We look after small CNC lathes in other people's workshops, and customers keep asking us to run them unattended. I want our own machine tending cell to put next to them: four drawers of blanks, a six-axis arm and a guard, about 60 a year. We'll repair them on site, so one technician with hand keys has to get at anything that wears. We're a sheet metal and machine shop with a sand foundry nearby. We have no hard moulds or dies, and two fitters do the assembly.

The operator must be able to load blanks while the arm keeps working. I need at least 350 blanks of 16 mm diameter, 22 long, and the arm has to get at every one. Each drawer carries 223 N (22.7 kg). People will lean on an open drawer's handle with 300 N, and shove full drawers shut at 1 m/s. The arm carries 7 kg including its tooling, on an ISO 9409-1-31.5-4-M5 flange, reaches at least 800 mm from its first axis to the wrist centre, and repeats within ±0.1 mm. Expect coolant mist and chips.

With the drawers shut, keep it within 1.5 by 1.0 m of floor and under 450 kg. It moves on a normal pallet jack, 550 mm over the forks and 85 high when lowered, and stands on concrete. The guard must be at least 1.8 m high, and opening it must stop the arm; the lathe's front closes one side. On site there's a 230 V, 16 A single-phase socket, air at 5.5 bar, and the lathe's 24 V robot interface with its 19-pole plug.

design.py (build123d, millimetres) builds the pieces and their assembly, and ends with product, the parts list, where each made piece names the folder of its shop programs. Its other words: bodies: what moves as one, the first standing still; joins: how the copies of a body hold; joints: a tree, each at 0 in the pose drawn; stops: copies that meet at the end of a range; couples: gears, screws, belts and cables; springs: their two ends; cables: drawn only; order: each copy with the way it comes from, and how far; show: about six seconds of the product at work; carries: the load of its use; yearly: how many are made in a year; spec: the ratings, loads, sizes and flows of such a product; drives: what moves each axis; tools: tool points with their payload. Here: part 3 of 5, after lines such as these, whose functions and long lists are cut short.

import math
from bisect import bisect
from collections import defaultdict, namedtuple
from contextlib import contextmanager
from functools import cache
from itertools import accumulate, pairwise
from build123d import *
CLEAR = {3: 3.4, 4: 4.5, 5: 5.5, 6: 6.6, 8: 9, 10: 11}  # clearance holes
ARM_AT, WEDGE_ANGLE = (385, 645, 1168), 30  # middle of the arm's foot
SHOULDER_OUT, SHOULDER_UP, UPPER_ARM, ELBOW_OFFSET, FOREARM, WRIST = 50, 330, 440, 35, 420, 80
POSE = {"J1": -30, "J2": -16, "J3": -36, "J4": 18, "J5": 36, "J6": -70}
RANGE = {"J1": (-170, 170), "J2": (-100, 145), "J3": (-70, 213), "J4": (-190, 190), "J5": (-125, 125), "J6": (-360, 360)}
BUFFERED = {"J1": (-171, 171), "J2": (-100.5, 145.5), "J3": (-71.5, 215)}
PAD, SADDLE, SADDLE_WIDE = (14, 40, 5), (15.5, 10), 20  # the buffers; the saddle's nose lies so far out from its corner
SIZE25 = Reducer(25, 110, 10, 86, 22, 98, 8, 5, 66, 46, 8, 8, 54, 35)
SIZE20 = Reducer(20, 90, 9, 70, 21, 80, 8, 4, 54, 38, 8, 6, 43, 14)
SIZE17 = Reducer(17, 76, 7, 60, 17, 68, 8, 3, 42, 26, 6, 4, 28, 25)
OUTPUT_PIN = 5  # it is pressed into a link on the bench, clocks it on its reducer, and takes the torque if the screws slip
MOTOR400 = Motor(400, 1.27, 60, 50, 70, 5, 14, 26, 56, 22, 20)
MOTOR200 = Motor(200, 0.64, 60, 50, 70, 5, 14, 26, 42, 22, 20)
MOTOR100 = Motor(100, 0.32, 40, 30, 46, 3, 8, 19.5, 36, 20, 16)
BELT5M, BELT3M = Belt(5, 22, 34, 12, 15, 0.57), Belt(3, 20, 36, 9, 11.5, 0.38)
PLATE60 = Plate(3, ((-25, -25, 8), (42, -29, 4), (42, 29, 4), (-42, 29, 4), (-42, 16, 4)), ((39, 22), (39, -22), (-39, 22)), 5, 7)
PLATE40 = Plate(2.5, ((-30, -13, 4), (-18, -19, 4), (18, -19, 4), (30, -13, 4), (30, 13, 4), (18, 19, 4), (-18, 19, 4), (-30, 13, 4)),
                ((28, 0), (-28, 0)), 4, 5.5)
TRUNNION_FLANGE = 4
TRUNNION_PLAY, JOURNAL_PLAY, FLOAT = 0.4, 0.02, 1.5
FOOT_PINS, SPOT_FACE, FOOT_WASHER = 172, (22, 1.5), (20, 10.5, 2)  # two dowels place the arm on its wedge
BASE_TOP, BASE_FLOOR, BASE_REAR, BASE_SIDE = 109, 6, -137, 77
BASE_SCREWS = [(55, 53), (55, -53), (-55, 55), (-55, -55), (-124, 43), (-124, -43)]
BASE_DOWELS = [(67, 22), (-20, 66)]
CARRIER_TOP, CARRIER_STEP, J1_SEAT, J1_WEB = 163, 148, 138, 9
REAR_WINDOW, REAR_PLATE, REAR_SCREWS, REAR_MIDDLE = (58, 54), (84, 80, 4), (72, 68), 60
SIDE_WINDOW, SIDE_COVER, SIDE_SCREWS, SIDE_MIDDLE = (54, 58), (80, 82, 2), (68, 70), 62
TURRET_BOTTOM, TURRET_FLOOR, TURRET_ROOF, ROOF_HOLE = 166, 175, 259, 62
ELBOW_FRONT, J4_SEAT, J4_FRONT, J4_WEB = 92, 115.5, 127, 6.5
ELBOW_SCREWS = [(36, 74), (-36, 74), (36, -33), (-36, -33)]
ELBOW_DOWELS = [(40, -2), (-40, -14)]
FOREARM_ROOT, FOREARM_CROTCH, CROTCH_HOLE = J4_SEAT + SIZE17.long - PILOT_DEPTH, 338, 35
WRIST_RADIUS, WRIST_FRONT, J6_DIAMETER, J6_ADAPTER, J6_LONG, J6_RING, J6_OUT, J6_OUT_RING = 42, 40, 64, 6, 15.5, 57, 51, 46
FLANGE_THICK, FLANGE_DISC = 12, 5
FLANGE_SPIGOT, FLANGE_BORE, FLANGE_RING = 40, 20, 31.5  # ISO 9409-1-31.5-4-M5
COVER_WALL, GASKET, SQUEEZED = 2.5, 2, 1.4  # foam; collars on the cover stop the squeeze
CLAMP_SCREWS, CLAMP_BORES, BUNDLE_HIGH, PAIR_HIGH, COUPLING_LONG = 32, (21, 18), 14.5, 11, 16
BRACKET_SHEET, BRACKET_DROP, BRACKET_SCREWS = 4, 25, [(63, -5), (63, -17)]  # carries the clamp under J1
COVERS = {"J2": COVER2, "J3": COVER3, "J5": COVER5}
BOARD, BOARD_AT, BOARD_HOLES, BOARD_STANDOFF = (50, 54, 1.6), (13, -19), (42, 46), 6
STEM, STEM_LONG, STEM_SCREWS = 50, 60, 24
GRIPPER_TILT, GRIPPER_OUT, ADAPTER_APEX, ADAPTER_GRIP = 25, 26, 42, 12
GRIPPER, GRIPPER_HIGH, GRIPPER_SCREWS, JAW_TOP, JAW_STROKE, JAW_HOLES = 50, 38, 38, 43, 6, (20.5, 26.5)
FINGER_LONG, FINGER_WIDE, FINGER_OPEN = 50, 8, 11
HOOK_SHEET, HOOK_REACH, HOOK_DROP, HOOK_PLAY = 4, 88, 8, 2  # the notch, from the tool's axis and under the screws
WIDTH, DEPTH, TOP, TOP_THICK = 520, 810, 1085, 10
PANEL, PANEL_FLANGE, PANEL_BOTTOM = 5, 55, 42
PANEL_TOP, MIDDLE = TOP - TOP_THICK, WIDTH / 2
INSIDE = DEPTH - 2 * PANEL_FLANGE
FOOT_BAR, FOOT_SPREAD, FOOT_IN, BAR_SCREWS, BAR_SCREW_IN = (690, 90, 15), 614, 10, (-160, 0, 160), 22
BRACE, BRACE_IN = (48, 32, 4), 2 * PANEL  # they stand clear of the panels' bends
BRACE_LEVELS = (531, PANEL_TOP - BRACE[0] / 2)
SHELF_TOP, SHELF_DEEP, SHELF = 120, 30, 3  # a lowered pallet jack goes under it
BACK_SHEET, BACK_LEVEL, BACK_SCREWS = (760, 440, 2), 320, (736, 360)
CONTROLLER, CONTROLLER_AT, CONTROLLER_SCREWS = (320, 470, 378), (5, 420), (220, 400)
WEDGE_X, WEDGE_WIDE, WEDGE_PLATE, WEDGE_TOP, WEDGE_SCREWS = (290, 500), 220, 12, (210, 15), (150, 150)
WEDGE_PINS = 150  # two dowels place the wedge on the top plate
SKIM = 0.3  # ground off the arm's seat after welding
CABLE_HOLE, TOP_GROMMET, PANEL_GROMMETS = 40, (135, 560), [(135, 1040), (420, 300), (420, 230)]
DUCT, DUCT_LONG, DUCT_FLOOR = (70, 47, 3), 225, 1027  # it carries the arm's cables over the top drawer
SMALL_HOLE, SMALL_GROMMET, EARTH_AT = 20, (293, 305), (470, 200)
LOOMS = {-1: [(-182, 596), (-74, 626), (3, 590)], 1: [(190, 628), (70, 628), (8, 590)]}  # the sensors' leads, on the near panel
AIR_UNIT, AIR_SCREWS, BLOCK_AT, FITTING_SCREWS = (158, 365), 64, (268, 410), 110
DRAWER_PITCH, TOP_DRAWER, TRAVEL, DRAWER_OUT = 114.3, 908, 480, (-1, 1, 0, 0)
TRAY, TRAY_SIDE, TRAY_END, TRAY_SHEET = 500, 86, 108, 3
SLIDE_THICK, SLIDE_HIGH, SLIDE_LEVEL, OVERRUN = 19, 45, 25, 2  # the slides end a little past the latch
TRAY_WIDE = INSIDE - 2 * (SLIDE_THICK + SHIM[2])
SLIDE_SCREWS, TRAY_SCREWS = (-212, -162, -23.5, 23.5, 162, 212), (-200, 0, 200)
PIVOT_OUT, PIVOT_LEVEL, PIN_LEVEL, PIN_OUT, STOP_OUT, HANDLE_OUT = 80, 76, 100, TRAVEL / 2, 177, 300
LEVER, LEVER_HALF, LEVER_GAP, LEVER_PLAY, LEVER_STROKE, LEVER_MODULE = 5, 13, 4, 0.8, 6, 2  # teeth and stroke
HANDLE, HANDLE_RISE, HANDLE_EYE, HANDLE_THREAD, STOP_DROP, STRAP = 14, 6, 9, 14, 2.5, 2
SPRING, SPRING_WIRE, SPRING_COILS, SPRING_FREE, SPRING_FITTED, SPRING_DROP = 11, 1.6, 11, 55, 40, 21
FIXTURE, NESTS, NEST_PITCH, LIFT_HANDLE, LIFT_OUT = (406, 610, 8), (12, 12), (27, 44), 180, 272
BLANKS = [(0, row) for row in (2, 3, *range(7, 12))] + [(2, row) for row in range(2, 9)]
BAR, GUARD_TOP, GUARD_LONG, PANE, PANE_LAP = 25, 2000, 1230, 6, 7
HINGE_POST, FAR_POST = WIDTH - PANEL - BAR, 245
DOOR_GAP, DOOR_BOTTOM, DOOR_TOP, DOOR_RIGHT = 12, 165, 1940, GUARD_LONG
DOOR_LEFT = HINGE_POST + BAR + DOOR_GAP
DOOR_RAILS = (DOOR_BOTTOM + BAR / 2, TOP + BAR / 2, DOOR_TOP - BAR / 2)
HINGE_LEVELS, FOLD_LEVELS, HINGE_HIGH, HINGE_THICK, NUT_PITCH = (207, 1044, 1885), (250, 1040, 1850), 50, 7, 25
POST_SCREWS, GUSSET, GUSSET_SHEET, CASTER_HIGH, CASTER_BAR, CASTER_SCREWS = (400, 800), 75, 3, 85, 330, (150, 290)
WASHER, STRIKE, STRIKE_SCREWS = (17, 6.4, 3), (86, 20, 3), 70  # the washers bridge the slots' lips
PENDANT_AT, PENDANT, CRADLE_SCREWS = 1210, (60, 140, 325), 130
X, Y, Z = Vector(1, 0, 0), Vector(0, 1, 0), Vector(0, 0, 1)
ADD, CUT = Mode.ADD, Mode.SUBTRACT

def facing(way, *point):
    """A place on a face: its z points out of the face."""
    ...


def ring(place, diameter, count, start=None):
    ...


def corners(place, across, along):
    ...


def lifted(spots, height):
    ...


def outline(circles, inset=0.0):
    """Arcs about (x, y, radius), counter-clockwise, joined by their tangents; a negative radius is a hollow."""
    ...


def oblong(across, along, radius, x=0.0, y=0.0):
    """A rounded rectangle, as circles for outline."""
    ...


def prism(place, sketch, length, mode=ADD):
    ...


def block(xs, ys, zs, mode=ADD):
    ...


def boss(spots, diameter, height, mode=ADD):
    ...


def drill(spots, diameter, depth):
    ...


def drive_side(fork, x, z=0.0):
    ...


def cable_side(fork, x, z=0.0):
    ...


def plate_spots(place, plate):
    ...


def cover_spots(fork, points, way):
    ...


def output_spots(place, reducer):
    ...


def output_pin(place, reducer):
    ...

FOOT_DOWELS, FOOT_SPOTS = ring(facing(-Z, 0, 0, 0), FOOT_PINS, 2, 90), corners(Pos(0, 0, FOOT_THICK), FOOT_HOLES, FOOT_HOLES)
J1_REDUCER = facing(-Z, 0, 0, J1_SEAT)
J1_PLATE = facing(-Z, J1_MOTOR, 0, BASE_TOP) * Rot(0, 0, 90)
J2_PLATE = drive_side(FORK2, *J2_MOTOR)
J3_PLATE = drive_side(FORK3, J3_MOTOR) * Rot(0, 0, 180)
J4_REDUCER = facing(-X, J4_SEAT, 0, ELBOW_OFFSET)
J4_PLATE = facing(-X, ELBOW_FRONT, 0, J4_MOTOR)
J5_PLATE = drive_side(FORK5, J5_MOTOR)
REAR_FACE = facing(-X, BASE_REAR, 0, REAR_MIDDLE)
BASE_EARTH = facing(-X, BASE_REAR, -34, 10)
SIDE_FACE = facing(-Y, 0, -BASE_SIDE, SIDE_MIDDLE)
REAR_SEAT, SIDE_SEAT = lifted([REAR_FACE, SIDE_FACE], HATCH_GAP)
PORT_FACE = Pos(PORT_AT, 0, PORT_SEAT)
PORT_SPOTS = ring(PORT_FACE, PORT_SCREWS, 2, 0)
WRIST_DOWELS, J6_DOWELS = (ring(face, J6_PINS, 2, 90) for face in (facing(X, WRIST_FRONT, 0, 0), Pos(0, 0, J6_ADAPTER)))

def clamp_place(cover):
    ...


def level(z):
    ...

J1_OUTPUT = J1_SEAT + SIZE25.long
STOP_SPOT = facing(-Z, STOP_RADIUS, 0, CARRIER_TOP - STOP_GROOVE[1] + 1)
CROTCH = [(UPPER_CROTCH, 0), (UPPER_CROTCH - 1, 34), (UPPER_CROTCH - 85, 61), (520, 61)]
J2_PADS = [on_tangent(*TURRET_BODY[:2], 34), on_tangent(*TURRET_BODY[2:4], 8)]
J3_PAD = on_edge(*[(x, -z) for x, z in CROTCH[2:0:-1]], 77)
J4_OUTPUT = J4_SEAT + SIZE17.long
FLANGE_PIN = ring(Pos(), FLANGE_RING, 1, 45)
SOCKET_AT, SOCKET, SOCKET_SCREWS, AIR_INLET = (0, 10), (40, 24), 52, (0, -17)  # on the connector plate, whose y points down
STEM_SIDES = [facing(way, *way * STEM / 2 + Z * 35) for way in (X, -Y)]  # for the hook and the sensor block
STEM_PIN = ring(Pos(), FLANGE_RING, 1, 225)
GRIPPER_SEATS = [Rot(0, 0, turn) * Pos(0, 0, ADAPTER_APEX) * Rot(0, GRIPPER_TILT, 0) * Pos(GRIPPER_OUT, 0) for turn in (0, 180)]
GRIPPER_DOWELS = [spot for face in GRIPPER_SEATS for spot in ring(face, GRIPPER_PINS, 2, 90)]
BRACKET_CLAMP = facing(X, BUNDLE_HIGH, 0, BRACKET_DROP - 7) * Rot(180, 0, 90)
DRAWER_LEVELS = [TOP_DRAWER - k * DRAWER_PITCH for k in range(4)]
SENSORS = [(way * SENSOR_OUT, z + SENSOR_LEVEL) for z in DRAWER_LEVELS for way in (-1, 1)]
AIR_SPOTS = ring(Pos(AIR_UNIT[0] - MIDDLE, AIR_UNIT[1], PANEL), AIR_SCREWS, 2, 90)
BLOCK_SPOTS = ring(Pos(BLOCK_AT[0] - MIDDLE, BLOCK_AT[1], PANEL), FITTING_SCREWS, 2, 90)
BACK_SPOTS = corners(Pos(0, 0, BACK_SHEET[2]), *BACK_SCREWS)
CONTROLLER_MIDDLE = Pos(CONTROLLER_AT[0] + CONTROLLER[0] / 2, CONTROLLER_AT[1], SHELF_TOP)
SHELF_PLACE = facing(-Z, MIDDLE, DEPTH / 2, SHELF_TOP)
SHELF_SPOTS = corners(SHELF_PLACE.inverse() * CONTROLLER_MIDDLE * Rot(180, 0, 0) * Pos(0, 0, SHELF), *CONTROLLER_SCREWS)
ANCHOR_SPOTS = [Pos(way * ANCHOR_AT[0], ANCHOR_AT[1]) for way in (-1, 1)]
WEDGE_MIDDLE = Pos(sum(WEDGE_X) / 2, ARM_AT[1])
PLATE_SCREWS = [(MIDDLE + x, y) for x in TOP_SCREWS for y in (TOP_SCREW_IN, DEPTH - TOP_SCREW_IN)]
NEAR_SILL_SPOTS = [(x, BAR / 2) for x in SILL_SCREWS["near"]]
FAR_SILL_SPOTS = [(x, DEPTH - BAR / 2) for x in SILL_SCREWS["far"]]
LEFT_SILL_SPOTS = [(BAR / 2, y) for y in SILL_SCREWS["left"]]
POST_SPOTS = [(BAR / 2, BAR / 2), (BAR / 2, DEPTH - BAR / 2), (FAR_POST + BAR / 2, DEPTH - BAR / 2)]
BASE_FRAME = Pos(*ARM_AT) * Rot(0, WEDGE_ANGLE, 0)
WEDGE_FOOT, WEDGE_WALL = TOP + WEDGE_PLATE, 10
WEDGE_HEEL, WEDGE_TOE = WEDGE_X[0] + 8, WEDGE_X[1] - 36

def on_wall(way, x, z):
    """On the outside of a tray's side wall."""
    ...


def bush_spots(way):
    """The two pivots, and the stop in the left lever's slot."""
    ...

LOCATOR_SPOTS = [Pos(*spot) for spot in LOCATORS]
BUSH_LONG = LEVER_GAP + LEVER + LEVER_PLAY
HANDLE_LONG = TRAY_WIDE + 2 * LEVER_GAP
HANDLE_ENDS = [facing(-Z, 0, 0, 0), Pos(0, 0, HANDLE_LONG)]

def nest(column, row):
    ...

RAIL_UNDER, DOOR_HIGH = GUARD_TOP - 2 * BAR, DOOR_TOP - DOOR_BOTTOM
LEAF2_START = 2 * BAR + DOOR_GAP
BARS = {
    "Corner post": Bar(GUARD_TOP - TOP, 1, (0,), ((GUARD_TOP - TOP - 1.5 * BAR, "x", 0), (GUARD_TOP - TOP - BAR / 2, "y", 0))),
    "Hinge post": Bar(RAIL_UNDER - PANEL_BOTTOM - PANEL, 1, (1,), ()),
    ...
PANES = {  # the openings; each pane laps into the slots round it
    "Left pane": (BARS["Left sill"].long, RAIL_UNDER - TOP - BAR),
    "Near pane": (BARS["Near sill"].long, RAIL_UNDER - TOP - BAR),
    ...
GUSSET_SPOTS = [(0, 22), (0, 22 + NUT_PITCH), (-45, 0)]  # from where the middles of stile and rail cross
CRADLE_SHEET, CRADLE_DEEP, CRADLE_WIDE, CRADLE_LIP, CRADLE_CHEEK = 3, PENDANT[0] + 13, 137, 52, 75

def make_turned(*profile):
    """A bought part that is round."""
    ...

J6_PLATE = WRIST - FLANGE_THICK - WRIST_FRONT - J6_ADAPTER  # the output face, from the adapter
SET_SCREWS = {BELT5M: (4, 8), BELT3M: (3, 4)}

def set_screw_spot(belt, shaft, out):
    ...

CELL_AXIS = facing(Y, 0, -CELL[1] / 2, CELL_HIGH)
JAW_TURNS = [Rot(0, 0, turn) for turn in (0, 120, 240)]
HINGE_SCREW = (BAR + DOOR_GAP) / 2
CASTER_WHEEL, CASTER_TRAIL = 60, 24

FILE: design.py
@cache
def make_operator_panel():
    with BuildPart() as p:
        extrude(outline(oblong(240, 85, 5)), amount=3)
        boss([Pos(x, 0, 3) for x in (30, 75)], 28, 12)
    return p.part


@cache
def make_breaker_handle():
    with BuildPart() as p:
        extrude(outline(oblong(62, 62, 8)), amount=12)
        prism(level(12), outline(oblong(70, 16, 7)), 22)
    return p.part


@cache
def make_rounded_block(across, along, high, radius=3):
    with BuildPart() as p:
        extrude(outline(oblong(across, along, radius)), amount=high)
    return p.part


@cache
def make_stop_button(radius):
    return make_turned((0, 0), (0.55 * radius, 0), (0.55 * radius, 0.6 * radius), (radius, 0.6 * radius), (radius, radius),
                       (0.6 * radius, 1.25 * radius), (0, 1.3 * radius))


@cache
def make_pendant():
    """It stands on z = 0 and faces -x, with a carrying loop on top."""
    deep, wide, high = PENDANT
    with BuildPart() as p:
        prism(Plane.YZ.offset(-deep / 2), outline([(wide / 2 - 22, 14, 14), (wide / 2 - 14, high - 14, 14), (14 - wide / 2, high - 14, 14),
                                                   (22 - wide / 2, 14, 14)]), deep)
        prism(level(high - 1), outline(oblong(deep, wide - 30, 8)), 22)
        prism(level(high + 4), outline(oblong(deep - 22, wide - 52, 4)), 20, CUT)
    return p.part


@cache
def make_air_unit():
    """Shut-off valve and filter regulator on their bracket; the panel is z = 0, and the air flows along +x."""
    with BuildPart() as p:
        block((-40, 40), (-20, 20), (0, 3))
        block((-9, 9), (-40, 40), (0, 3))
        for x, wide in ((-32, 50), (29, 54)):
            prism(level(3), outline(oblong(wide, 48, 6, x)), 50)
        boss([facing(X, -85, 0, 28)], 16, 165)
        boss([facing(X, -118, 0, 28)], 11, 35)
        boss([facing(-Y, -32, -24, 28)], 12, 35)
        boss([facing(Z, 29, 0, 53)], 30, 8)
        boss(ring(Pos(), AIR_SCREWS, 2, 90), CLEAR[5], 3, CUT)
    return p.part


@cache
def make_distribution_block():
    with BuildPart() as p:
        extrude(outline(oblong(36, FITTING_SCREWS + 16, 5)), amount=18)
        boss([Pos(x, y, 18) for x in (-9, 9) for y in (-36, -12, 12, 36)], 14, 14)
        boss(ring(Pos(), FITTING_SCREWS, 2, 90), CLEAR[5], 18, CUT)
        drill(ring(Pos(0, 0, 18), FITTING_SCREWS, 2, 90), 10, 13)
    return p.part


def make_mains_plug():
    return make_turned((0, 0), (10, 0), (20, 25), (20, 80), (0, 80))


def make_machine_plug():
    return make_turned((0, 0), (9, 0), (11, 18), (16, 24), (16, 56), (18, 56), (18, 72), (0, 72))


def make_blank():
    return make_turned((0, 0), (8, 0), (8, 22), (0, 22))


def make_shut_off_knob():
    return make_turned((0, 0), (22, 0), (22, 14), (16, 22), (16, 36), (0, 36))


def make_regulator_knob():
    return make_turned((0, 0), (20, 0), (20, 14), (18, 16), (17, 62), (0, 64))


def make_filter_bowl():
    return make_turned((0, 0), (23, 0), (22, 92), (15, 104), (6, 104), (6, 118), (0, 118))


def make_caster_wheel():
    return make_turned((4.05, -10.8), (28, -10.8), (CASTER_WHEEL / 2, -7), (CASTER_WHEEL / 2, 7), (28, 10.8), (4.05, 10.8))


def make_toothed_washer():
    return make_turned((3.2, 0), (5.5, 0), (5.5, TOOTHED_WASHER), (3.2, TOOTHED_WASHER))

# ---------------------------------------------------------------- layout: each copy's place, body and step of assembly
PLACED, BODIES, STEPS = defaultdict(list), defaultdict(list, frame=[]), [[]]
JOINS, JOINTS, COUPLES, DRIVES, SPRINGS, STOPS = [], [], [], [], [], []
SCREWS = {"Cap": "ISO4762", "Button": "ISO7380", "Set": "ISO4026"}
OVER = Rot(180, 0, 0)


def xyz(vector):
    return [round(v, 4) for v in vector]


def way_of(place, way=Z):
    return (place * Pos(way)).position - place.position


def on(frame, spots):
    return [frame * spot for spot in spots]


def put(name, body, *places):
    first = len(PLACED[name]) + 1
    PLACED[name] += places
    copies = [f"{name}-{first + k}" for k in range(len(places))]
    BODIES[body] += copies
    return copies


def step(copies, way, travel):
    STEPS[-1].append({"put": copies, "from": xyz(way), "travel": travel} if STEPS[-1] else {"put": copies})


def fit(name, body, *places, way=Z, travel=60, join=None):
    """Copies that come in along an axis of their own; join: (copy, how)."""
    copies = put(name, body, *places)
    step(copies, way_of(places[0], way), travel)
    JOINS.extend([copy, *join] for copy in copies if join)
    return copies


def screw_name(head, size, long):
    """The arm shakes the whole cell, so the screws come with a locking patch of nylon."""
    return f"{head} screw M{size}x{long}, thread lock"


def screw(head, size, long, body, spots, deep=0):
    return fit(screw_name(head, size, long), body, *spots, travel=long + 5 + deep)


def screw_through(long, body, spots):
    """Through a slotted profile, on thick washers."""
    fit("Thick washer", body, *spots, travel=5)
    screw("Button", 6, long, body, lifted(spots, WASHER[2]))


def screw_in_pans(long, spots, z):
    """Upward from inside the end panels, which are open to the outside."""
    for way in (-1, 1):
        if here := [facing(-Z, x, y, z) for x, y in spots if way * (y - DEPTH / 2) > 0]:
            STEPS[-1].append({"put": put(screw_name("Button", 6, long), "frame", *here), "path": [[0, 0, -long - 5], [0, 60 * way, 0]]})


@contextmanager
def aside(name, way, travel):
    """What is fitted in this block is built on the bench, and goes in as one."""
    STEPS.append([])
    yield
    STEPS[0].append({"group": name, "steps": STEPS.pop()})
    step([f"@{name}"], way, travel)


def joint(name, kind, parent, child, place, way=Z, **more):
    JOINTS.append({"name": name, "type": kind, "on": parent, "moves": child, "at": xyz(place.position), "axis": xyz(way_of(place, way)), **more})


def turned_round(place):
    """The same place at the cabinet's far end."""
    return Pos(WIDTH, DEPTH) * Rot(0, 0, 180) * place


NEAR = facing(-Y, MIDDLE, PANEL_FLANGE, 0)
FAR = turned_round(NEAR)
CONTROLLER_FRONT = facing(-X, CONTROLLER_AT[0] + 20, CONTROLLER_AT[1], SHELF_TOP + CONTROLLER[2] / 2)

MAINS_PLUG, MACHINE_PLUG, TOOTHED_WASHER = facing(-X, 330, 905, 20), facing(-X, 330, 965, 18), 0.7
EARTH_LUG = facing(-Y, EARTH_AT[0], DEPTH - PANEL_FLANGE - TOOTHED_WASHER, EARTH_AT[1]) * Rot(0, 0, 90)
ARM_LUG = BASE_FRAME * BASE_EARTH * Pos(0, 0, TOOTHED_WASHER) * Rot(0, 0, 180)


def fit_earth(lug):
    fit("Toothed washer", "frame", *lifted([lug], -TOOTHED_WASHER))
    fit("Earth lug", "frame", lug)
    fit("Cap screw M6x8", "frame", *lifted([lug], 1), travel=15)  # bare, as it carries the earth


def lay_cabinet():
    (near,) = fit("Near panel", "frame", NEAR)
    braces = [Pos(x, DEPTH / 2, z) * Rot(0, turn, 0) for z in BRACE_LEVELS for x, turn in ((BRACE_IN, 90), (WIDTH - BRACE_IN, -90))]
    spans = fit("Brace", "frame", *braces, way=Y) + fit("Shelf", "frame", SHELF_PLACE, way=-Y)
    (far,) = fit("Far panel", "frame", FAR)
    JOINS.extend([span, panel, "weld"] for span in spans for panel in (near, far))
    fit("Cable duct", "frame", Pos(TOP_GROMMET[0], DEPTH - PANEL_FLANGE - DUCT_LONG / 2, DUCT_FLOOR), join=(far, "weld"))
    bar = Pos(MIDDLE, FOOT_IN, PANEL_BOTTOM - FOOT_BAR[2])
    for place in (bar, turned_round(bar)):
        fit("Foot bar", "frame", place, way=-Z, travel=20)
        screw("Button", 10, 20, "frame", [place * Pos(x, BAR_SCREW_IN - FOOT_IN, FOOT_BAR[2] + PANEL) for x in BAR_SCREWS])
        feet = ring(place * Pos(0, 0, FOOT_BAR[2]), FOOT_SPREAD, 2, 0)
        fit("Levelling foot", "frame", *lifted(feet, -PANEL_BOTTOM), way=-Z, travel=70)
        fit("Lock nut", "frame", *feet)
        fit("Anchor jack", "frame", *on(place, lifted(ANCHOR_SPOTS, FOOT_BAR[2] - PANEL_BOTTOM)), way=-Z, travel=20)
    front = CONTROLLER_FRONT * Pos(0, 0, 20)
    parts = {"Controller cabinet": CONTROLLER_MIDDLE, "Controller door": CONTROLLER_FRONT, "Operator panel": front * Pos(-70, -118),
             "Controller stop button": front * Pos(-110, -118, 3),
             "Breaker handle": front * Pos(110, -110), "Door latch": front * Pos(58, 88)}
    step([copy for name, place in parts.items() for copy in put(name, "frame", place)], -X, 340)
    screw("Cap", 8, 12, "frame", on(SHELF_PLACE, SHELF_SPOTS))
    fit("Grommet", "frame", *[FAR * Pos(MIDDLE - x, z, PANEL) for x, z in PANEL_GROMMETS], travel=15, join=(far, "snap"))
    fit("Small grommet", "frame", NEAR * Pos(SMALL_GROMMET[0] - MIDDLE, SMALL_GROMMET[1], PANEL), travel=15, join=(near, "snap"))
    fit_earth(EARTH_LUG)
    back = facing(X, WIDTH, DEPTH / 2, BACK_LEVEL)
    fit("Back sheet", "frame", back, travel=20)
    screw("Button", 6, 10, "frame", on(back, BACK_SPOTS))
    return near

def lay_drawer(number):
    name, level, out = f"drawer {number}", DRAWER_LEVELS[number - 1], DRAWER_OUT[number - 1]
    stages, latches = {-1: f"{name} near stage", 1: f"{name} far stage"}, {hand: f"{name} {word} latch"
            for hand, word in ((-1, "left"), (1, "right"))}
    home = Pos(MIDDLE, DEPTH / 2, level)
    drawer = Pos(out * TRAVEL, 0) * home
    rails = {way: facing(-way * Y, 0, way * INSIDE / 2, SLIDE_LEVEL) for way in (-1, 1)}
    levers, outers, middles, inners = defaultdict(list), [], [], []
    with aside(name, X if out > 0 else -X, WIDTH + 80):
        (tray,) = fit("Tray", name, drawer)
        for turn in (0, 180):
            fit("Tray end", name, drawer * Rot(0, 0, turn) * facing(X, TRAY / 2, 0, 0), join=(tray, "weld"))
        for way in rails:
            fit("Clinch nut", name, *[drawer * spot * OVER * Pos(0, 0, TRAY_SHEET) for spot in bush_spots(way)], travel=10, join=(tray, "press"))
        fit("Locator", name, *on(drawer, lifted(LOCATOR_SPOTS, TRAY_SHEET)), join=(tray, "weld"))
        for way, rail in rails.items():
            fit("Slide shim", name, drawer * on_wall(way, 0, SLIDE_LEVEL), travel=15)
            outers += put("Slide outer member", "frame", home * rail)
            middles += put("Slide middle member", stages[way], Pos(out * TRAVEL / 2, 0) * home * rail)
            inners += put("Slide inner member", name, drawer * rail)
            step([outers[-1], middles[-1], inners[-1]], way * Y, 30)
            screw("Button", 5, 10, name, [drawer * on_wall(way, x, SLIDE_LEVEL) * OVER * Pos(0, 0, TRAY_SHEET) for x in TRAY_SCREWS])
            *pivots, stop = on(drawer, bush_spots(way))
            fit("Pivot bush", name, *pivots, stop, travel=15)
            between = drawer * Pos(0, way * (TRAY_WIDE / 2 + LEVER_GAP + LEVER / 2), PIVOT_LEVEL)
            for hand, piece in ((-1, "Left lever"), (1, "Right lever")):
                levers[hand] += fit(piece, latches[hand], between * Rot(90, 90 - 90 * hand, 0) * Pos(PIVOT_OUT, 0, -LEVER / 2),
                                    way=-way * hand * Z, travel=15)
            seats = [between * Pos(hand * SPRING_FITTED / 2, 0, -SPRING_DROP) for hand in latches]
            (spring,) = fit("Latch spring", latches[-1], seats[0] * Rot(0, 90, 0), way=way * Y, travel=15)
            SPRINGS.append({"copy": spring, "from": [latches[-1], xyz(seats[0].position)], "to": [latches[1], xyz(seats[1].position)]})
            fit("Strap", name, drawer * on_wall(way, 0, PIVOT_LEVEL) * Pos(0, 0, BUSH_LONG), travel=15)
            screw("Button", 6, 20, name, lifted(pivots, BUSH_LONG + STRAP))
            screw("Button", 6, 18, name, lifted([stop], BUSH_LONG))
        for hand, latch in latches.items():
            handle = drawer * facing(Y, hand * HANDLE_OUT, -HANDLE_LONG / 2, PIVOT_LEVEL + HANDLE_RISE)
            fit("Handle", latch, handle, way=hand * X, travel=30)
            for end in on(handle, HANDLE_ENDS):
                screw("Button", 6, 16, latch, [end * Pos(0, 0, LEVER)])
        if out <= 0:  # the plate of the drawer at the arm's side is out for a change
            plate = drawer * Pos(0, 0, TRAY_SHEET)
            with aside(f"fixture {number}", Z, 120):
                JOINS.append([*fit("Fixture plate", name, plate), tray, "rests"])
                fit("Lift handle", name, *[plate * Pos(0, way * LIFT_OUT, FIXTURE[2]) for way in (-1, 1)])
                screw("Button", 4, 12, name, [spot * Pos(0, 0, 3) * OVER for spot in corners(plate, LIFT_HANDLE, 2 * LIFT_OUT)])
    if out < 0:
        fit("Blank", name, *[plate * nest(*spot) for spot in BLANKS], join=(tray, "rests"))
    off = -(out or 1) * TRAVEL / 4
    unlatched = {copy: [off, 0, 0] for body in (name, *latches.values()) for copy in BODIES[body]} | dict.fromkeys(middles, [off / 2, 0, 0])
    for panel in (NEAR, FAR):
        screw("Button", 5, 10, "frame", [panel * Pos(x, level + SLIDE_LEVEL, PANEL) for x in SLIDE_SCREWS])
        pins = [panel * Pos(x, level + PIN_LEVEL) for x in (-PIN_OUT, PIN_OUT)]
        for pin in pins:  # from above into the tray, and from there over the low middle of a lever, with the drawer run off its latch
            inward = math.copysign(60, MIDDLE - pin.position.X)
            path = [xyz(way_of(panel, -Z) * 42), [inward, 0, 0], [0, 0, math.ceil(TOP - level - PIN_LEVEL)]]
            STEPS[-1].append({"put": put("Lock pin", "frame", pin * OVER), "path": path, "aside": unlatched})
        fit("Pin nut, thread lock", "frame", *lifted(pins, PANEL), travel=15)
    pressed, run = {latches[-1]: LEVER_STROKE}, [(end * (TRAVEL + OVERRUN) - out * TRAVEL) / 2 for end in (-1, 1)]
    # The middle members float on their balls; here each takes half of the travel
    joint(stages[-1], "slide", "frame", stages[-1], drawer * rails[-1], X, range=run, after=pressed)
    joint(name, "slide", stages[-1], name, drawer, X, range=run, after=pressed)
    joint(stages[1], "slide", "frame", stages[1], drawer * rails[1], X, range=run, after={**pressed, name: -out * TRAVEL})
    for hand, latch in latches.items():
        joint(latch, "hinge", name, latch, drawer * Pos(hand * PIVOT_OUT, 0, PIVOT_LEVEL), hand * Y, range=[0, LEVER_STROKE])
    COUPLES.append({"follows": latches[1], "drive": latches[-1], "ratio": 1, "between": [levers[1][0], levers[-1][0]]})
    STOPS.extend({"joint": slide, "at": end, "between": pair} for end in run
                 for slide, pair in ((stages[-1], [middles[0], outers[0]]), (stages[1], [middles[1], outers[1]]), (name, [inners[0], middles[0]])))


def lay_fittings(panel):
    fit("Drawer sensor", "frame", *[NEAR * Pos(x, z, PANEL) for x, z in SENSORS], travel=20)
    air = NEAR * Pos(AIR_UNIT[0] - MIDDLE, AIR_UNIT[1], PANEL)
    parts = {"Air unit": air, "Shut-off knob": air * facing(Y, -32, 24, 28), "Regulator knob": air * facing(Y, 29, 24, 28),
             "Filter bowl": air * facing(-Y, 29, -24, 28)}
    step([copy for name, place in parts.items() for copy in put(name, "frame", place)], -Y, 60)
    screw("Button", 5, 8, "frame", on(NEAR, lifted(AIR_SPOTS, 3)), 50)
    fit("Distribution block", "frame", NEAR * Pos(BLOCK_AT[0] - MIDDLE, BLOCK_AT[1], PANEL))
    screw("Button", 5, 10, "frame", on(NEAR, lifted(BLOCK_SPOTS, 5)), 40)
    ties = []
    for way, shares in ((-1, ((0.45, 0.75), (0.25, 0.55))), (1, ((0.25, 0.45), (0.25, 0.5)))):
        for (a, b), places in zip(pairwise(map(Vector, LOOMS[way])), shares):
            ties += [Plane(a + (b - a) * share + Vector(way * 2.6, -2.6, PANEL), x_dir=b - a, z_dir=Z).location for share in places]
        ties += [Pos(LOOMS[way][0][0] + way * 2.6, z + SLIDE_LEVEL, PANEL) * Rot(0, 0, 90) for z in DRAWER_LEVELS[:3]]
    fit("Cable tie", "frame", *on(NEAR, ties), travel=20, join=(panel, "glue"))
    trunk_at = (LOOMS[-1][-1][0] + LOOMS[1][-1][0]) / 2
    fit("Long cable tie", "frame", *[NEAR * Pos(trunk_at, z, PANEL) * Rot(0, 0, 90) for z in (520, 540, 560)], travel=20, join=(panel, "glue"))


def lay_top():
    with aside("top", Z, 60):
        (plate,) = fit("Top plate", "frame", Pos(0, 0, PANEL_TOP))
        fit_dowels(8, "frame", ring(WEDGE_MIDDLE * Pos(0, 0, TOP), WEDGE_PINS, 2, 90), plate, TOP_THICK)
        with aside("wedge", Z, 60):
            (foot,) = fit("Wedge foot", "frame", WEDGE_MIDDLE * Pos(0, 0, TOP))
            half = WEDGE_WIDE / 2 - 6
            walls = fit("Wedge side", "frame", *[facing(-Y, WEDGE_HEEL, ARM_AT[1] + y, WEDGE_FOOT) for y in (WEDGE_WALL - half, half)],
                        way=Y, join=(foot, "weld"))
            (back,) = fit("Wedge back", "frame", facing(X, WEDGE_HEEL, ARM_AT[1] + WEDGE_WALL - half, WEDGE_FOOT), way=-Z, join=(foot, "weld"))
            (top,) = fit("Wedge top", "frame", BASE_FRAME * Pos(0, 0, SKIM - WEDGE_TOP[1]))
            JOINS.extend([wall, other, "weld"] for wall in walls for other in (back, top))
            fit_dowels(8, "frame", ring(BASE_FRAME, FOOT_PINS, 2, 90), top, 12)
        screw("Cap", 10, 20, "frame", corners(WEDGE_MIDDLE * Pos(0, 0, PANEL_TOP) * OVER, *WEDGE_SCREWS))
        fit("Top grommet", "frame", Pos(*TOP_GROMMET, TOP), travel=15, join=(plate, "snap"))
    screw_in_pans(12, PLATE_SCREWS, PANEL_TOP - PANEL)


# ---- the arm
def frames(j1, j2, j3, j4=0.0, j5=0.0, j6=0.0):
    turret = BASE_FRAME * Rot(0, 0, j1)
    upper = turret * Pos(SHOULDER_OUT, 0, SHOULDER_UP) * Rot(0, j2 - 90, 0)
    elbow = upper * Pos(UPPER_ARM, 0, 0) * Rot(0, 90 - j3, 0)
    forearm = elbow * Pos(0, 0, ELBOW_OFFSET) * Rot(j4, 0, 0)
    wrist = forearm * Pos(FOREARM, 0, 0) * Rot(0, j5, 0)
    flange = wrist * facing(X, WRIST, 0, 0) * Rot(0, 0, j6)
    return {"frame": BASE_FRAME, "turret": turret, "upper arm": upper, "elbow": elbow, "forearm": forearm, "wrist": wrist, "flange": flange}


FRAMES = frames(*POSE.values())
_, TURRET_FRAME, UPPER_FRAME, ELBOW_FRAME, FOREARM_FRAME, WRIST_FRAME, FLANGE_FRAME = FRAMES.values()

# links, axis in the second one, reducer and its ratio, motor and its turn on the plate, belt; rated and peak N m, degrees a second
# Rated is 0.8 of motor, belt and reducer multiplied (J4, J5: 0.65, for their seals), or what the reducer bears on average if that is less
# (J6: the wrist's rating). Peak is the reducer's. Stretched out with 7 kg, J2 holds 137 N m, and speeds it up with the 67 that are left.
# At these speeds the wave generators of J1 to J5 stay under 5500 rpm, within the limits of their grease.
Drive = namedtuple("Drive", "parent child axis reducer ratio motor turn belt rated peak speed")
AXES = {
    "J1": Drive("frame", "turret", Z, SIZE25, 80, MOTOR400, 90, BELT5M, 113, 178, 370),
    "J2": Drive("turret", "upper arm", Y, SIZE25, 100, MOTOR400, 90, BELT5M, 140, 204, 310),
    "J3": Drive("upper arm", "elbow", -Y, SIZE20, 80, MOTOR200, 0, BELT5M, 61, 96, 410),
    "J4": Drive("elbow", "forearm", X, SIZE17, 50, MOTOR100, 90, BELT3M, 18, 44, 550),
    "J5": Drive("forearm", "wrist", Y, SIZE17, 50, MOTOR100, 180, BELT3M, 18, 44, 545),
    "J6": Drive("wrist", "flange", Z, None, 50, MOTOR100, 180, None, 9.4, 23, 1000),
}
MOTOR_PLACES = {}


def fit_motor(name, place):
    """A motor, with the joints of its axis and its rotor."""
    axis, MOTOR_PLACES[name] = AXES[name], place
    parts = [put(f"{part} {axis.motor.watts} W", f"{name} rotor" if part == "Rotor" else axis.parent, place)[0]
             for part in ("Stator", "Rotor", "Brake", "Encoder")]
    step(parts, way_of(place, -Z), 40)
    joint(name, "hinge", axis.parent, axis.child, FRAMES[axis.child], axis.axis, range=[end - POSE[name] for end in RANGE[name]])
    joint(f"{name} rotor", "hinge", axis.parent, f"{name} rotor", place)
    DRIVES.append({"joint": name, "by": parts[:2], "rated": axis.rated, "peak": axis.peak, "speed": axis.speed, "brake": True})


def fit_reducer(name, size, fixed, output, fast):
    """A strain wave unit; its wave generator turns against its output."""
    axis = AXES[name]
    parts = [put(f"{part} {size} i{axis.ratio}", body, place)[0]
             for part, body, place in (("Circular spline", axis.parent, fixed), ("Flexspline", axis.child, output), ("Wave generator", *fast))]
    step(parts, way_of(fixed), 70)
    sense = round(way_of(fixed).dot(way_of(FRAMES[axis.child], axis.axis)))
    COUPLES.append({"follows": fast[0], "drive": name, "ratio": -sense * axis.ratio, "between": [parts[2], parts[1]], "unit": True})


def pulley_name(belt, teeth, shaft):
    return f"Pulley {belt.pitch}M{teeth} bore {shaft}"


def fit_pulley(belt, teeth, shaft, body, place):
    (pulley,) = fit(pulley_name(belt, teeth, shaft), body, place, travel=25)
    size, long = SET_SCREWS[belt]
    screw("Set", size, long, body, [place * set_screw_spot(belt, shaft, long)], 10)
    return pulley


def fit_belt_drive(name, seat_at, output_at, plate_at, behind):
    """Reducer, motor and belt. The motor stands behind a carrier's plate, or hangs from its plate into a cheek's window."""
    axis = AXES[name]
    parent, reducer, motor, belt = axis.parent, axis.reducer, axis.motor, axis.belt
    fixed, plate_at, plate = FRAMES[parent] * seat_at, FRAMES[parent] * plate_at, PLATE40 if motor is MOTOR100 else PLATE60
    output, pulleys = FRAMES[axis.child] * output_at, fixed * Pos(0, 0, reducer.thick + 1)
    with aside(f"{name} reducer", way_of(fixed), 70):
        fit_reducer(name, reducer.size, fixed, output, (f"{name} input", fixed))
        large = fit_pulley(belt, belt.large, reducer.shaft, f"{name} input", pulleys)
    joint(f"{name} input", "hinge", parent, f"{name} input", fixed)
    screw("Cap", reducer.screw, {5: 16, 4: 12, 3: 10}[reducer.screw], parent,
          ring(fixed * Pos(0, 0, reducer.thick - reducer.screw), reducer.ring, reducer.count), 30)
    face = (plate_at * Pos(0, 0, plate.thick) * OVER if behind else plate_at) * Rot(0, 0, axis.turn)
    with aside(f"{name} motor", way_of(plate_at), 40 if behind else 110):
        fit_motor(name, face)
        fit(f"Motor plate {motor.square}", parent, plate_at, way=-Z if behind else Z, travel=30)
        screw("Button" if motor.screw > 3 else "Cap", motor.screw, 10 if motor.screw > 3 else 8, parent,
              ring(face * Pos(0, 0, plate.thick), motor.ring, 4), 25)
        middle = (face.inverse() * pulleys * Pos(0, 0, belt.pulley / 2)).position.Z
        small = fit_pulley(belt, belt.small, motor.shaft, f"{name} rotor", face * Pos(0, 0, middle - belt.pulley / 2))
    toward = (fixed.inverse() * face).position
    (band,) = put(f"{name} belt", parent, pulleys * Rot(0, 0, math.degrees(math.atan2(toward.Y, toward.X))) * Pos(0, 0,
            (belt.pulley - belt.width) / 2))
    STEPS[-1].append({"put": [band], "in_place": "wound"})  # it is slipped on closed, before the motor is drawn back
    screw("Button", plate.screw, 2 * plate.screw, parent, plate_spots(plate_at * Pos(0, 0, plate.thick), plate), 100 * behind)
    COUPLES.append({"follows": f"{name} rotor", "drive": f"{name} input", "between": [small, large], "belt": band})


def fit_end_link(name, piece, output, web, long, plug_at, plug):
    """A link that sits on a hollow reducer's output, screwed from inside."""
    axis = AXES[name]
    frame, reducer = FRAMES[axis.child], axis.reducer
    inside = frame * output * OVER * Pos(0, 0, web)
    with aside(piece.lower(), way_of(frame, axis.axis), 60):
        (link,) = fit(piece, axis.child, frame)
        fit_dowels(OUTPUT_PIN, axis.child, output_pin(frame * output, reducer), link)
        if name == "J1":
            (pin,) = fit("Stop pin", axis.child, frame * STOP_SPOT * OVER, way=-Z, travel=30, join=(link, "press"))
            fit("Stop sleeve", axis.child, frame * STOP_SPOT * OVER, way=-Z, travel=15, join=(pin, "glue"))
    screw("Cap", reducer.out_screw, long, axis.child, output_spots(inside, reducer), 280)
    fit(f"{name} cable pipe", axis.child, inside, travel=340, join=(link, "glue"))
    fit(plug, axis.child, frame * plug_at, travel=15, join=(link, "press"))
    return link


def fit_hub_link(name, piece, way, travel, dowels=(), deep=6):
    """A link that goes into a fork. Its dowels are pressed in on the bench, so that no bearing takes the force."""
    body, fork = AXES[name].child, COVERS[name].fork
    frame, reducer = FRAMES[body], fork.reducer
    with aside(piece.lower(), way, travel):
        (link,) = fit(piece, body, frame)
        fit_dowels(OUTPUT_PIN, body, output_pin(frame * facing(Y, 0, fork.seat - reducer.long, 0), reducer), link)
        if dowels:
            fit_dowels(4, body, on(frame, dowels), link, deep)
    return link


def fit_fork(name, plate_at):
    """The drive of a link that stands in its fork, and the bearing opposite."""
    axis, fork, (x, z) = AXES[name], COVERS[name].fork, COVERS[name].axis
    link, reducer, long = FRAMES[axis.child], fork.reducer, {8: 18, 6: 16, 4: 10}[fork.reducer.out_screw]
    fit_belt_drive(name, drive_side(fork, x, z), drive_side(fork, 0), plate_at, False)
    screw("Cap", reducer.out_screw, long, axis.child,
          output_spots(link * facing(-Y, 0, fork.seat - reducer.long - fork.web, 0), reducer), 2 * fork.seat)
    bearing = link * facing(-Y, 0, fork.bearing[2] - fork.hub, 0)
    step(put(f"{name} bearing outer ring", axis.child, bearing) + put(f"{name} bearing inner ring", axis.parent, bearing), way_of(bearing), 40)
    trunnion = FRAMES[axis.parent] * cable_side(fork, x, z)
    fit(f"{name} wave spring", axis.parent, trunnion * Pos(0, 0, fork.hub - fork.seat + FLOAT / 2), travel=35)
    fit(f"{name} trunnion", axis.parent, trunnion, travel=35)
    screw("Cap", fork.screw, {5: 12, 4: 10, 3: 10}[fork.screw], axis.parent, ring(trunnion * Pos(0, 0, TRUNNION_FLANGE), fork.ring, 4))


def fit_clamp(name, body, place):
    fit(name, body, place, travel=20)
    screw("Button", 4, 8, body, ring(place * Pos(0, 0, 3), CLAMP_SCREWS, 2, 90), 25)


def close_covers(name):
    body, cover = AXES[name].parent, COVERS[name]
    fit_clamp({"J2": "Cable clamp", "J3": "Small cable clamp", "J5": "Lead coupling"}[name], body, FRAMES[body] * clamp_place(cover))
    for way, word in ((1, "belt"), (-1, "cable")):
        fit(f"{name} gasket", body, FRAMES[body] * facing(-Y, 0, way * cover.fork.seat + GASKET * (way > 0), 0), way=-way * Z, travel=35)
        fit(f"{name} {word} cover", body, FRAMES[body] * cover.slant.inverse(), way=way_of(cover.slant, way * Y), travel=35)
        screw("Cap", cover.size, 4 * cover.size + 4, body,
              on(FRAMES[body], lifted(cover_spots(cover.fork, cover.screws, way), SQUEEZED + cover.lug)), 15)


def fit_dowels(size, body, spots, copy, deep=6):
    return fit(f"Dowel {size}", body, *lifted(spots, -deep), travel=deep + 9, join=(copy, "press"))


BOARD_FACE = BASE_FRAME * Pos(*BOARD_AT, BASE_FLOOR - SPOT_FACE[1] + BOARD_STANDOFF)
CELL_CLIP = BASE_FRAME * SIDE_SEAT * OVER
SOCKET_FACE = BASE_FRAME * REAR_SEAT * Pos(*SOCKET_AT, REAR_PLATE[2])


def lay_base():
    (base,) = fit("Arm base", "frame", BASE_FRAME)
    washers = on(BASE_FRAME, lifted(FOOT_SPOTS, -SPOT_FACE[1]))
    fit("Foot washer", "frame", *washers, travel=110)
    screw("Cap", 10, 30, "frame", lifted(washers, FOOT_WASHER[2]), 100)
    fit_dowels(5, "frame", [BASE_FRAME * Pos(x, y, BASE_TOP) for x, y in BASE_DOWELS], base)
    fit("Standoff", "frame", *corners(BOARD_FACE * Pos(0, 0, -BOARD_STANDOFF), *BOARD_HOLES), travel=115)
    fit("Encoder board", "frame", BOARD_FACE, travel=110)
    screw("Button", 3, 6, "frame", corners(BOARD_FACE * Pos(0, 0, BOARD[2]), *BOARD_HOLES), 100)
    fit_earth(ARM_LUG)
    with aside("J1 drive", way_of(BASE_FRAME), 110):
        fit("J1 carrier", "frame", BASE_FRAME)  # both carriers lie on liquid sealant, which isn't drawn
        fit_belt_drive("J1", J1_REDUCER, J1_REDUCER, J1_PLATE, True)
        bracket = BASE_FRAME * facing(-Z, 0, 0, BASE_TOP)
        with aside("J1 clamp", way_of(bracket), 30):
            fit("Cable bracket", "frame", bracket)
            fit_clamp("Cable clamp", "frame", bracket * BRACKET_CLAMP)
        screw("Button", 4, 10, "frame", [bracket * Pos(x, -y, BRACKET_SHEET) for x, y in BRACKET_SCREWS], 20)
    screw("Cap", 6, 40, "frame", [BASE_FRAME * Pos(x, y, J1_SEAT) for x, y in BASE_SCREWS], 25)
    rear, hatch = BASE_FRAME * REAR_SEAT, BASE_FRAME * SIDE_SEAT
    fit("Connector gasket", "frame", BASE_FRAME * REAR_FACE, travel=20)
    fit("Battery gasket", "frame", BASE_FRAME * SIDE_FACE, travel=20)
    with aside("connector plate", way_of(rear), 30):
        fit("Connector plate", "frame", rear)
        fit("Air fitting", "frame", rear * Pos(*AIR_INLET, REAR_PLATE[2]), travel=15)
        fit("Bulkhead nut", "frame", rear * Pos(*AIR_INLET) * OVER, travel=15)
    screw("Button", 4, 12, "frame", corners(rear * Pos(0, 0, REAR_PLATE[2]), *REAR_SCREWS))
    step(put("Arm socket", "frame", SOCKET_FACE) + put("Arm plug", "frame", SOCKET_FACE), way_of(rear), 30)
    screw("Cap", 4, 8, "frame", ring(SOCKET_FACE * Pos(0, 0, 4), SOCKET_SCREWS, 2, 0), 80)
    with aside("battery cover", way_of(hatch), 40):
        (cover,) = fit("Battery cover", "frame", hatch)
        (clip,) = fit("Cell clip", "frame", CELL_CLIP, travel=15, join=(cover, "glue"))
        fit("Backup cell", "frame", CELL_CLIP * CELL_AXIS, join=(clip, "clamp"))
    screw("Button", 4, 10, "frame", corners(hatch * Pos(0, 0, SIDE_COVER[2]), *SIDE_SCREWS))


def lay_arm():
    lay_base()
    turret = fit_end_link("J1", "Turret", facing(-Z, 0, 0, J1_OUTPUT), J1_WEB, 18, Pos(0, 0, TURRET_ROOF), "Turret plug")
    front, rear = (fit("Buffer pad", "turret", TURRET_FRAME * spot, travel=15, join=(turret, "glue"))[0] for spot in J2_PADS)
    upper = fit_hub_link("J2", "Upper arm", way_of(UPPER_FRAME, X), 140)
    fit_fork("J2", J2_PLATE)
    (pad,) = fit("Buffer pad", "upper arm", UPPER_FRAME * J3_PAD, travel=15, join=(upper, "glue"))
    (saddle,) = fit("Buffer saddle", "upper arm", UPPER_FRAME * facing(-Y, CROTCH[1][0], SADDLE_WIDE / 2, CROTCH[1][1]), way=(X + Y).normalized(),
                    travel=30, join=(upper, "glue"))
    fit_hub_link("J3", "Elbow", way_of(UPPER_FRAME, X), 160, [facing(X, ELBOW_FRONT, y, z) for y, z in ELBOW_DOWELS])
    fit_fork("J3", J3_PLATE)
    with aside("J4 drive", way_of(ELBOW_FRAME, X), 90):
        (carrier,) = fit("J4 carrier", "elbow", ELBOW_FRAME)
        fit_belt_drive("J4", J4_REDUCER, facing(-X, J4_SEAT, 0, 0), J4_PLATE, True)
    screw("Cap", 5, 35, "elbow", [ELBOW_FRAME * facing(X, J4_FRONT - 10, y, z) for y, z in ELBOW_SCREWS], 10)
    forearm = fit_end_link("J4", "Forearm", facing(-X, J4_OUTPUT, 0, 0), J4_WEB, 12, facing(X, FOREARM_CROTCH + 1, 0, 0), "Forearm plug")
    meeting = {"J1": [["Stop sleeve-1", "J1 carrier-1"]] * 2, "J2": [[upper, rear], [upper, front]], "J3": [[forearm, pad], [carrier, saddle]]}
    STOPS.extend({"joint": name, "at": end - POSE[name], "between": pair} for name in BUFFERED for end, pair in zip(BUFFERED[name], meeting[name]))
    fit("Tool port", "forearm", FOREARM_FRAME * PORT_FACE)
    screw("Cap", 3, 10, "forearm", on(FOREARM_FRAME, lifted(PORT_SPOTS, 4)), 15)
    fit_hub_link("J5", "Wrist", way_of(WRIST_FRAME, X), 100, WRIST_DOWELS, 7)
    fit_fork("J5", J5_PLATE)
    front = WRIST_FRAME * facing(X, WRIST_FRONT, 0, 0)
    shaft, unit = front * Rot(0, 0, AXES["J6"].turn), front * Pos(0, 0, J6_ADAPTER)
    with aside("J6 drive", way_of(front), 80):
        fit_motor("J6", shaft)
        fit("J6 adapter", "wrist", front, travel=25)
        screw("Cap", 3, 8, "wrist", ring(unit * Pos(0, 0, -3.2), MOTOR100.ring, 4), 15)
        # The wave generator is captive in its unit, and slides onto the flat of the motor's shaft.
        fit_reducer("J6", 14, unit, FLANGE_FRAME * Pos(0, 0, -FLANGE_THICK - J6_PLATE), ("J6 rotor", shaft * Pos(0, 0, J6_ADAPTER)))
    screw("Cap", 3, 25, "wrist", ring(unit * Pos(0, 0, J6_LONG - 3), J6_RING, 6, 0), 10)
    with aside("tool flange", way_of(FLANGE_FRAME), 15):
        (flange,) = fit("Tool flange", "flange", FLANGE_FRAME)
        fit_dowels(5, "flange", on(FLANGE_FRAME, FLANGE_PIN), flange)
    screw("Cap", 3, 10, "flange", ring(FLANGE_FRAME * Pos(0, 0, FLANGE_DISC - FLANGE_THICK), J6_OUT_RING, 6), 10)
    for name in COVERS:
        close_covers(name)


ADAPTER_FRAME = FLANGE_FRAME * Pos(0, 0, STEM_LONG)
GRIPPERS = on(ADAPTER_FRAME, [GRIPPER_SEATS[0], GRIPPER_SEATS[1] * Rot(0, 0, 180)])  # the ports of both face the valves
SENSOR_BLOCK = FLANGE_FRAME * STEM_SIDES[1]
JAWS = [f"jaw {gripper}{k}" for gripper in "AB" for k in (1, 2, 3)]


def lay_tooling():
    with aside("tool stem", way_of(FLANGE_FRAME), 20):
        (stem,) = fit("Tool stem", "flange", FLANGE_FRAME)
        fit_dowels(5, "flange", on(ADAPTER_FRAME, STEM_PIN), stem)
    with aside("gripper adapter", way_of(ADAPTER_FRAME), 20):
        (adapter,) = fit("Gripper adapter", "flange", ADAPTER_FRAME)
        for pair in (GRIPPER_DOWELS[:2], GRIPPER_DOWELS[2:]):
            fit_dowels(4, "flange", on(ADAPTER_FRAME, pair), adapter, 7)
    screw("Cap", 5, 80, "flange", ring(ADAPTER_FRAME * Pos(0, 0, ADAPTER_GRIP), FLANGE_RING, 4, 0), 30)
    for gripper, names in zip(GRIPPERS, (JAWS[:3], JAWS[3:])):
        (body,) = put("Gripper body", "flange", gripper)
        jaws = [put("Gripper jaw", name, gripper * turn)[0] for name, turn in zip(names, JAW_TURNS)]
        step([body, *jaws], way_of(gripper), 30)
        screw("Cap", 4, 30, "flange", ring(gripper * Pos(0, 0, GRIPPER_HIGH - 15), GRIPPER_SCREWS, 2, 90), 15)
        for name, jaw, place in zip(names, jaws, on(gripper, JAW_TURNS)):
            fit("Finger", name, place * facing(-Y, 0, FINGER_WIDE / 2, JAW_TOP), way=Y, travel=20)
            screw("Cap", 3, 10, name, [place * Pos(r, 0, JAW_TOP + 6) for r in JAW_HOLES], 45)
            joint(name, "slide", "flange", name, place, -X, range=[0, JAW_STROKE])
            DRIVES.append({"joint": name, "by": [body, jaw], "rated": 100, "peak": 120, "speed": 60})
    for name, face, thick, long in (("Drawer hook", STEM_SIDES[0], HOOK_SHEET, 10), ("Sensor block", STEM_SIDES[1], 10, 16)):
        fit(name, "flange", FLANGE_FRAME * face, travel=20)
        screw("Cap", 4, long, "flange", ring(FLANGE_FRAME * face * Pos(0, 0, thick), STEM_SCREWS, 2, 0), 15)


# ---- the guard
def along_y(*point):
    return Plane(point, x_dir=-X, z_dir=Y).location


def fit_bar(name, body, place, way, nuts=(), doubles=()):
    """A profile, with the nuts that were slid into its slots."""
    if not nuts and not doubles:
        return step(put(name, body, place), way, 40)
    with aside(f"{name.lower()} {len(PLACED[name]) + 1}", way, 40):
        fit(name, body, place)
        spots = [("Slot nut", spot) for spot in nuts] + [("Double slot nut", spot) for spot in doubles]
        for piece, spot in sorted(spots, key=lambda item: (place.inverse() * item[1]).position.Z):
            step(put(piece, body, spot), way_of(place), round(BARS[name].long - (place.inverse() * spot).position.Z) + 25)


def cap_ends(name, body, *ends):
    """Of the profile that was fitted last under this name: 0 is its start, 1 its end."""
    bar, copies = BARS[name], PLACED[name]
    for end in ends:
        place = copies[-1] * facing(Z if end else -Z, 0, (bar.cells - 1) * BAR / 2, end * bar.long)
        fit("End cap" if bar.cells == 1 else "Wide end cap", body, place, travel=15, join=(f"{name}-{len(copies)}", "press"))


ACROSS = Rot(0, 0, 90)
DOOR_HINGES = [Plane((DOOR_LEFT - DOOR_GAP / 2, 0, z), x_dir=-Z, z_dir=-Y).location for z in HINGE_LEVELS]
FOLD_HINGES = [Plane((DOOR_RIGHT - BAR, 2 * BAR + DOOR_GAP / 2, z), x_dir=Z, z_dir=-X).location for z in FOLD_LEVELS]
CRADLE = Pos(0, DEPTH - BAR / 2, PENDANT_AT)
DOOR_SWITCH = Plane((GUARD_LONG - BAR, 745, RAIL_UNDER + BAR / 2), x_dir=-Y, z_dir=-X).location
STRIKES = [facing(-Y, 1065, 0, RAIL_UNDER + BAR / 2), facing(X, GUARD_LONG, 640, RAIL_UNDER + BAR / 2)]
STRIKE_SPOTS = [ring(strike, STRIKE_SCREWS, 2, 0) for strike in STRIKES]
CATCHES = [Pos(0, 0, DOOR_RAILS[2] - RAIL_UNDER - BAR / 2) * strike for strike in STRIKES]
PENDANT_FOOT = CRADLE * Pos(-CRADLE_DEEP / 2, 0, CRADLE_SHEET)


def leaf_seats(hinges, way):
    return [hinge * Pos(0, way * HINGE_SCREW) for hinge in hinges]


def screw_pairs(body, seats, height):
    screw("Button", 6, 10, body, [spot for place in seats for spot in ring(place * Pos(0, 0, height), NUT_PITCH, 2, 0)], 25)


def fit_pane(name, body, x, y, z, way, lies=X):
    step(put(name, body, Plane((x, y, z), x_dir=lies, z_dir=lies.cross(Z)).location), way, math.ceil(PANES[name][way == Z]) + 20)

def lay_guard():
    half, far, post = BAR / 2, DEPTH - BAR / 2, HINGE_POST + BAR / 2
    under = lambda spots: [facing(-Z, x, y, TOP) for x, y in spots]
    sides, cradle = [facing(X, WIDTH - PANEL, half, z) * ACROSS for z in POST_SCREWS], CRADLE * facing(-X, 0, 0, CRADLE_SCREWS) * ACROSS
    fit_bar("Hinge post", "frame", Pos(post, half, PANEL_BOTTOM + PANEL), -Y, sides, leaf_seats(DOOR_HINGES, -1))
    screw("Button", 6, 12, "frame", lifted(sides, PANEL))
    fit_bar("Corner post", "frame", Pos(half, half, TOP), Z)
    fit_bar("Corner post", "frame", Pos(half, far, TOP), Z, doubles=[cradle])
    fit_bar("Far post", "frame", Pos(FAR_POST + half, far, TOP), Z)
    screw_in_pans(25, POST_SPOTS[:2], PANEL_TOP)
    screw_in_pans(30, POST_SPOTS[2:], PANEL_TOP - PANEL)
    fit_bar("Near sill", "frame", facing(X, BAR, half, TOP + half), Z, under(NEAR_SILL_SPOTS))
    fit_bar("Far sill", "frame", facing(X, BAR, far, TOP + half), Z, under(FAR_SILL_SPOTS))
    fit_bar("Left sill", "frame", along_y(half, BAR, TOP + half), Z, [spot * ACROSS for spot in under(LEFT_SILL_SPOTS)])
    screw_in_pans(22, NEAR_SILL_SPOTS + FAR_SILL_SPOTS, PANEL_TOP - PANEL)
    screw_in_pans(16, LEFT_SILL_SPOTS, PANEL_TOP)
    for name, x, y, lies in (("Near pane", BAR, half, X), ("Far pane", BAR, far, X), ("Left pane", half, BAR, Y)):
        fit_pane(name, "frame", x, y, TOP + BAR, Z, lies)
    lower, upper = RAIL_UNDER + half, GUARD_TOP - half
    fit_bar("Cross top rail", "frame", along_y(half, BAR, lower), Z)
    for name, y, x, nuts in (("Near top rail", half, post, STRIKE_SPOTS[0]), ("Far top rail", far, FAR_POST + half, [])):
        fit_bar(name, "frame", facing(X, BAR, y, lower), Z, nuts)
        screw_through(65, "frame", [Pos(x, y, GUARD_TOP)])
        screw_through(40, "frame", [facing(-X, 0, y, lower)])
        cap_ends(name, "frame", 1)
    fit_bar("Cross top rail", "frame", along_y(GUARD_LONG - half, BAR, lower), Z, STRIKE_SPOTS[1], [DOOR_SWITCH])
    for strike, spots in zip(STRIKES, STRIKE_SPOTS):
        fit("Catch strike", "frame", strike, travel=10)
        screw("Button", 6, 10, "frame", lifted(spots, STRIKE[2]))
    for way, y in ((-Y, 0), (Y, DEPTH)):
        screw_through(40, "frame", [facing(way, x, y, z) for x, z in ((half, upper), (GUARD_LONG - half, upper), (GUARD_LONG - half, lower))])
    fit("Cable clip", "frame", *[facing(-Y, x, DEPTH - BAR, upper) for x in range(FAR_POST + 130, GUARD_LONG - 100, 180)], travel=15,
        join=("Far top rail-1", "clamp"))
    fit("Cable clip", "frame", *[facing(-Y, FAR_POST + half, DEPTH - BAR, z) * ACROSS for z in range(TOP + 120, RAIL_UNDER, 230)], travel=15,
        join=("Far post-1", "clamp"))
    fit("Door switch", "frame", DOOR_SWITCH)
    screw_pairs("frame", [DOOR_SWITCH], 3.6)
    (holder,) = fit("Pendant cradle", "frame", CRADLE, way=-X)
    screw_pairs("frame", [cradle], CRADLE_SHEET)
    parts = {"Teach pendant": PENDANT_FOOT, "Pendant screen": PENDANT_FOOT * facing(-X, -PENDANT[0] / 2, 0, 235),
             "Pendant stop button": PENDANT_FOOT * facing(-X, -PENDANT[0] / 2, -45, 303)}
    copies = [copy for name, place in parts.items() for copy in put(name, "frame", place)]
    step(copies, Z, 180)
    JOINS.append([copies[0], holder, "rests"])


def fit_leaf(body, word, first, last, start, lies, rail_nuts, top_nuts):
    """Three rails and two panes between two stiles; first and last: (piece, place, nuts, double nuts)."""
    rail, (x, y), half = f"{word.capitalize()} door rail", start, BAR / 2
    fit_bar(first[0], body, first[1], -lies, *first[2:])
    for z, nuts in zip(DOOR_RAILS, rail_nuts):
        fit_bar(rail, body, facing(X, x, y, z) if lies == X else along_y(x, y, z), lies, nuts, top_nuts * (z == DOOR_RAILS[2]))
    screw_through(40, body, [facing(-lies, *Vector(x, y, z) - lies * BAR) for z in DOOR_RAILS])
    cap_ends(first[0], body, 0, 1)
    for height, z in zip(("Lower", "Upper"), DOOR_RAILS):
        fit_pane(f"{height} {word} pane", body, x, y, z + half, lies, lies)
    fit_bar(last[0], body, last[1], lies, *last[2:])
    screw_through(40, body, [facing(lies, *Vector(x, y, z) + lies * (BARS[rail].long + BAR)) for z in DOOR_RAILS])
    cap_ends(last[0], body, 0, 1)


def hang(name, hinges, parent, child, **more):
    for hinge in hinges:
        step(put("Fixed hinge leaf", parent, hinge) + put("Moving hinge leaf", child, hinge), way_of(hinge), 30)
    screw_pairs(parent, leaf_seats(hinges, -1), 3.6)
    screw_pairs(child, leaf_seats(hinges, 1), 3.6)
    joint(name, "hinge", parent, child, hinges[0] * Pos(0, 0, HINGE_THICK), X, **more)


def lay_door():
    half, right, far = BAR / 2, DOOR_RIGHT - BAR / 2, DEPTH - BAR / 2
    crossings = [facing(-Y, right, 0, z) for z in DOOR_RAILS]
    stile_nuts = [place * Pos(0, way * (GUSSET_SPOTS[0][1] + NUT_PITCH / 2)) * ACROSS for place, way in zip(crossings, (1, 1, -1))]
    rail_nuts = [place * Pos(*GUSSET_SPOTS[2]) for place in crossings]
    actuator = Pos(0, 0, DOOR_RAILS[2] - RAIL_UNDER - half) * DOOR_SWITCH
    leg = Pos(right - BAR, far, CASTER_HIGH)
    leg_nuts = [facing(-X, right - half, far, CASTER_HIGH + z) * ACROSS for z in CASTER_SCREWS]
    with aside("front leaf", -Y, 60):
        first = ("Door stile", Pos(DOOR_LEFT + half, half, DOOR_BOTTOM), [], leaf_seats(DOOR_HINGES, 1))
        last = ("Corner stile", Pos(right, half, DOOR_BOTTOM), [], stile_nuts + leaf_seats(FOLD_HINGES, -1))
        fit_leaf("front leaf", "front", first, last, (DOOR_LEFT + BAR, half), X, [[nut] for nut in rail_nuts], CATCHES[:1])
        step(put("Gusset", "front leaf", *crossings[:2], crossings[2] * Pos(0, 0, GUSSET_SHEET) * OVER), -Y, 20)
        screw_pairs("front leaf", stile_nuts, GUSSET_SHEET)
        screw("Button", 6, 10, "front leaf", lifted(rail_nuts, GUSSET_SHEET))
        fit("Door catch", "front leaf", CATCHES[0])
        screw_pairs("front leaf", CATCHES[:1], 3.6)
    hang("door", DOOR_HINGES, "frame", "front leaf", range=[0, 180])
    with aside("side leaf", X, 120):
        first = ("Door stile", Pos(right, LEAF2_START + half, DOOR_BOTTOM) * ACROSS, [], leaf_seats(FOLD_HINGES, 1))
        last = ("Door stile", Pos(right, far, DOOR_BOTTOM) * ACROSS, leg_nuts, [])
        fit_leaf("side leaf", "side", first, last, (right, LEAF2_START + BAR), Y, [[]] * 3, [actuator, CATCHES[1]])
        for name, place in (("Switch actuator", actuator), ("Door catch", CATCHES[1])):
            fit(name, "side leaf", place)
            screw_pairs("side leaf", [place], 3.6)
        fit("Caster leg", "side leaf", leg, way=-X)
        screw_through(35, "side leaf", lifted(leg_nuts, BAR))
        axle = leg * facing(X, 0, -CASTER_TRAIL, CASTER_WHEEL / 2 - CASTER_HIGH)
        step(put("Caster stem", "side leaf", leg) + put("Caster fork", "caster fork", leg) + put("Caster wheel", "caster wheel", axle), -Z, 20)
    hang("fold", FOLD_HINGES, "front leaf", "side leaf", range=[-10, 91.5], after={"door": 180})
    joint("caster swivel", "hinge", "side leaf", "caster fork", leg)
    joint("caster", "hinge", "caster fork", "caster wheel", axle)


NEAR_PANEL = lay_cabinet()
for number in (4, 3, 2, 1):
    lay_drawer(number)
lay_fittings(NEAR_PANEL)
lay_top()
lay_arm()
lay_tooling()
lay_guard()
lay_door()
fit("Mains plug", "frame", MAINS_PLUG)
fit("Machine plug", "frame", MACHINE_PLUG)


# ---------------------------------------------------------------- cables: runs of (body, point, direction)
CABLES, WIRE, TUBE, BUNDLE_BEND, TURRET_BEND, DUCT_BEND = [], 3.5, 4, 25, 19, 52
POWER = {"J1": 6.5, "J2": 6.5, "J3": 6, "J4": 5.5, "J5": 5.5, "J6": 5.5}
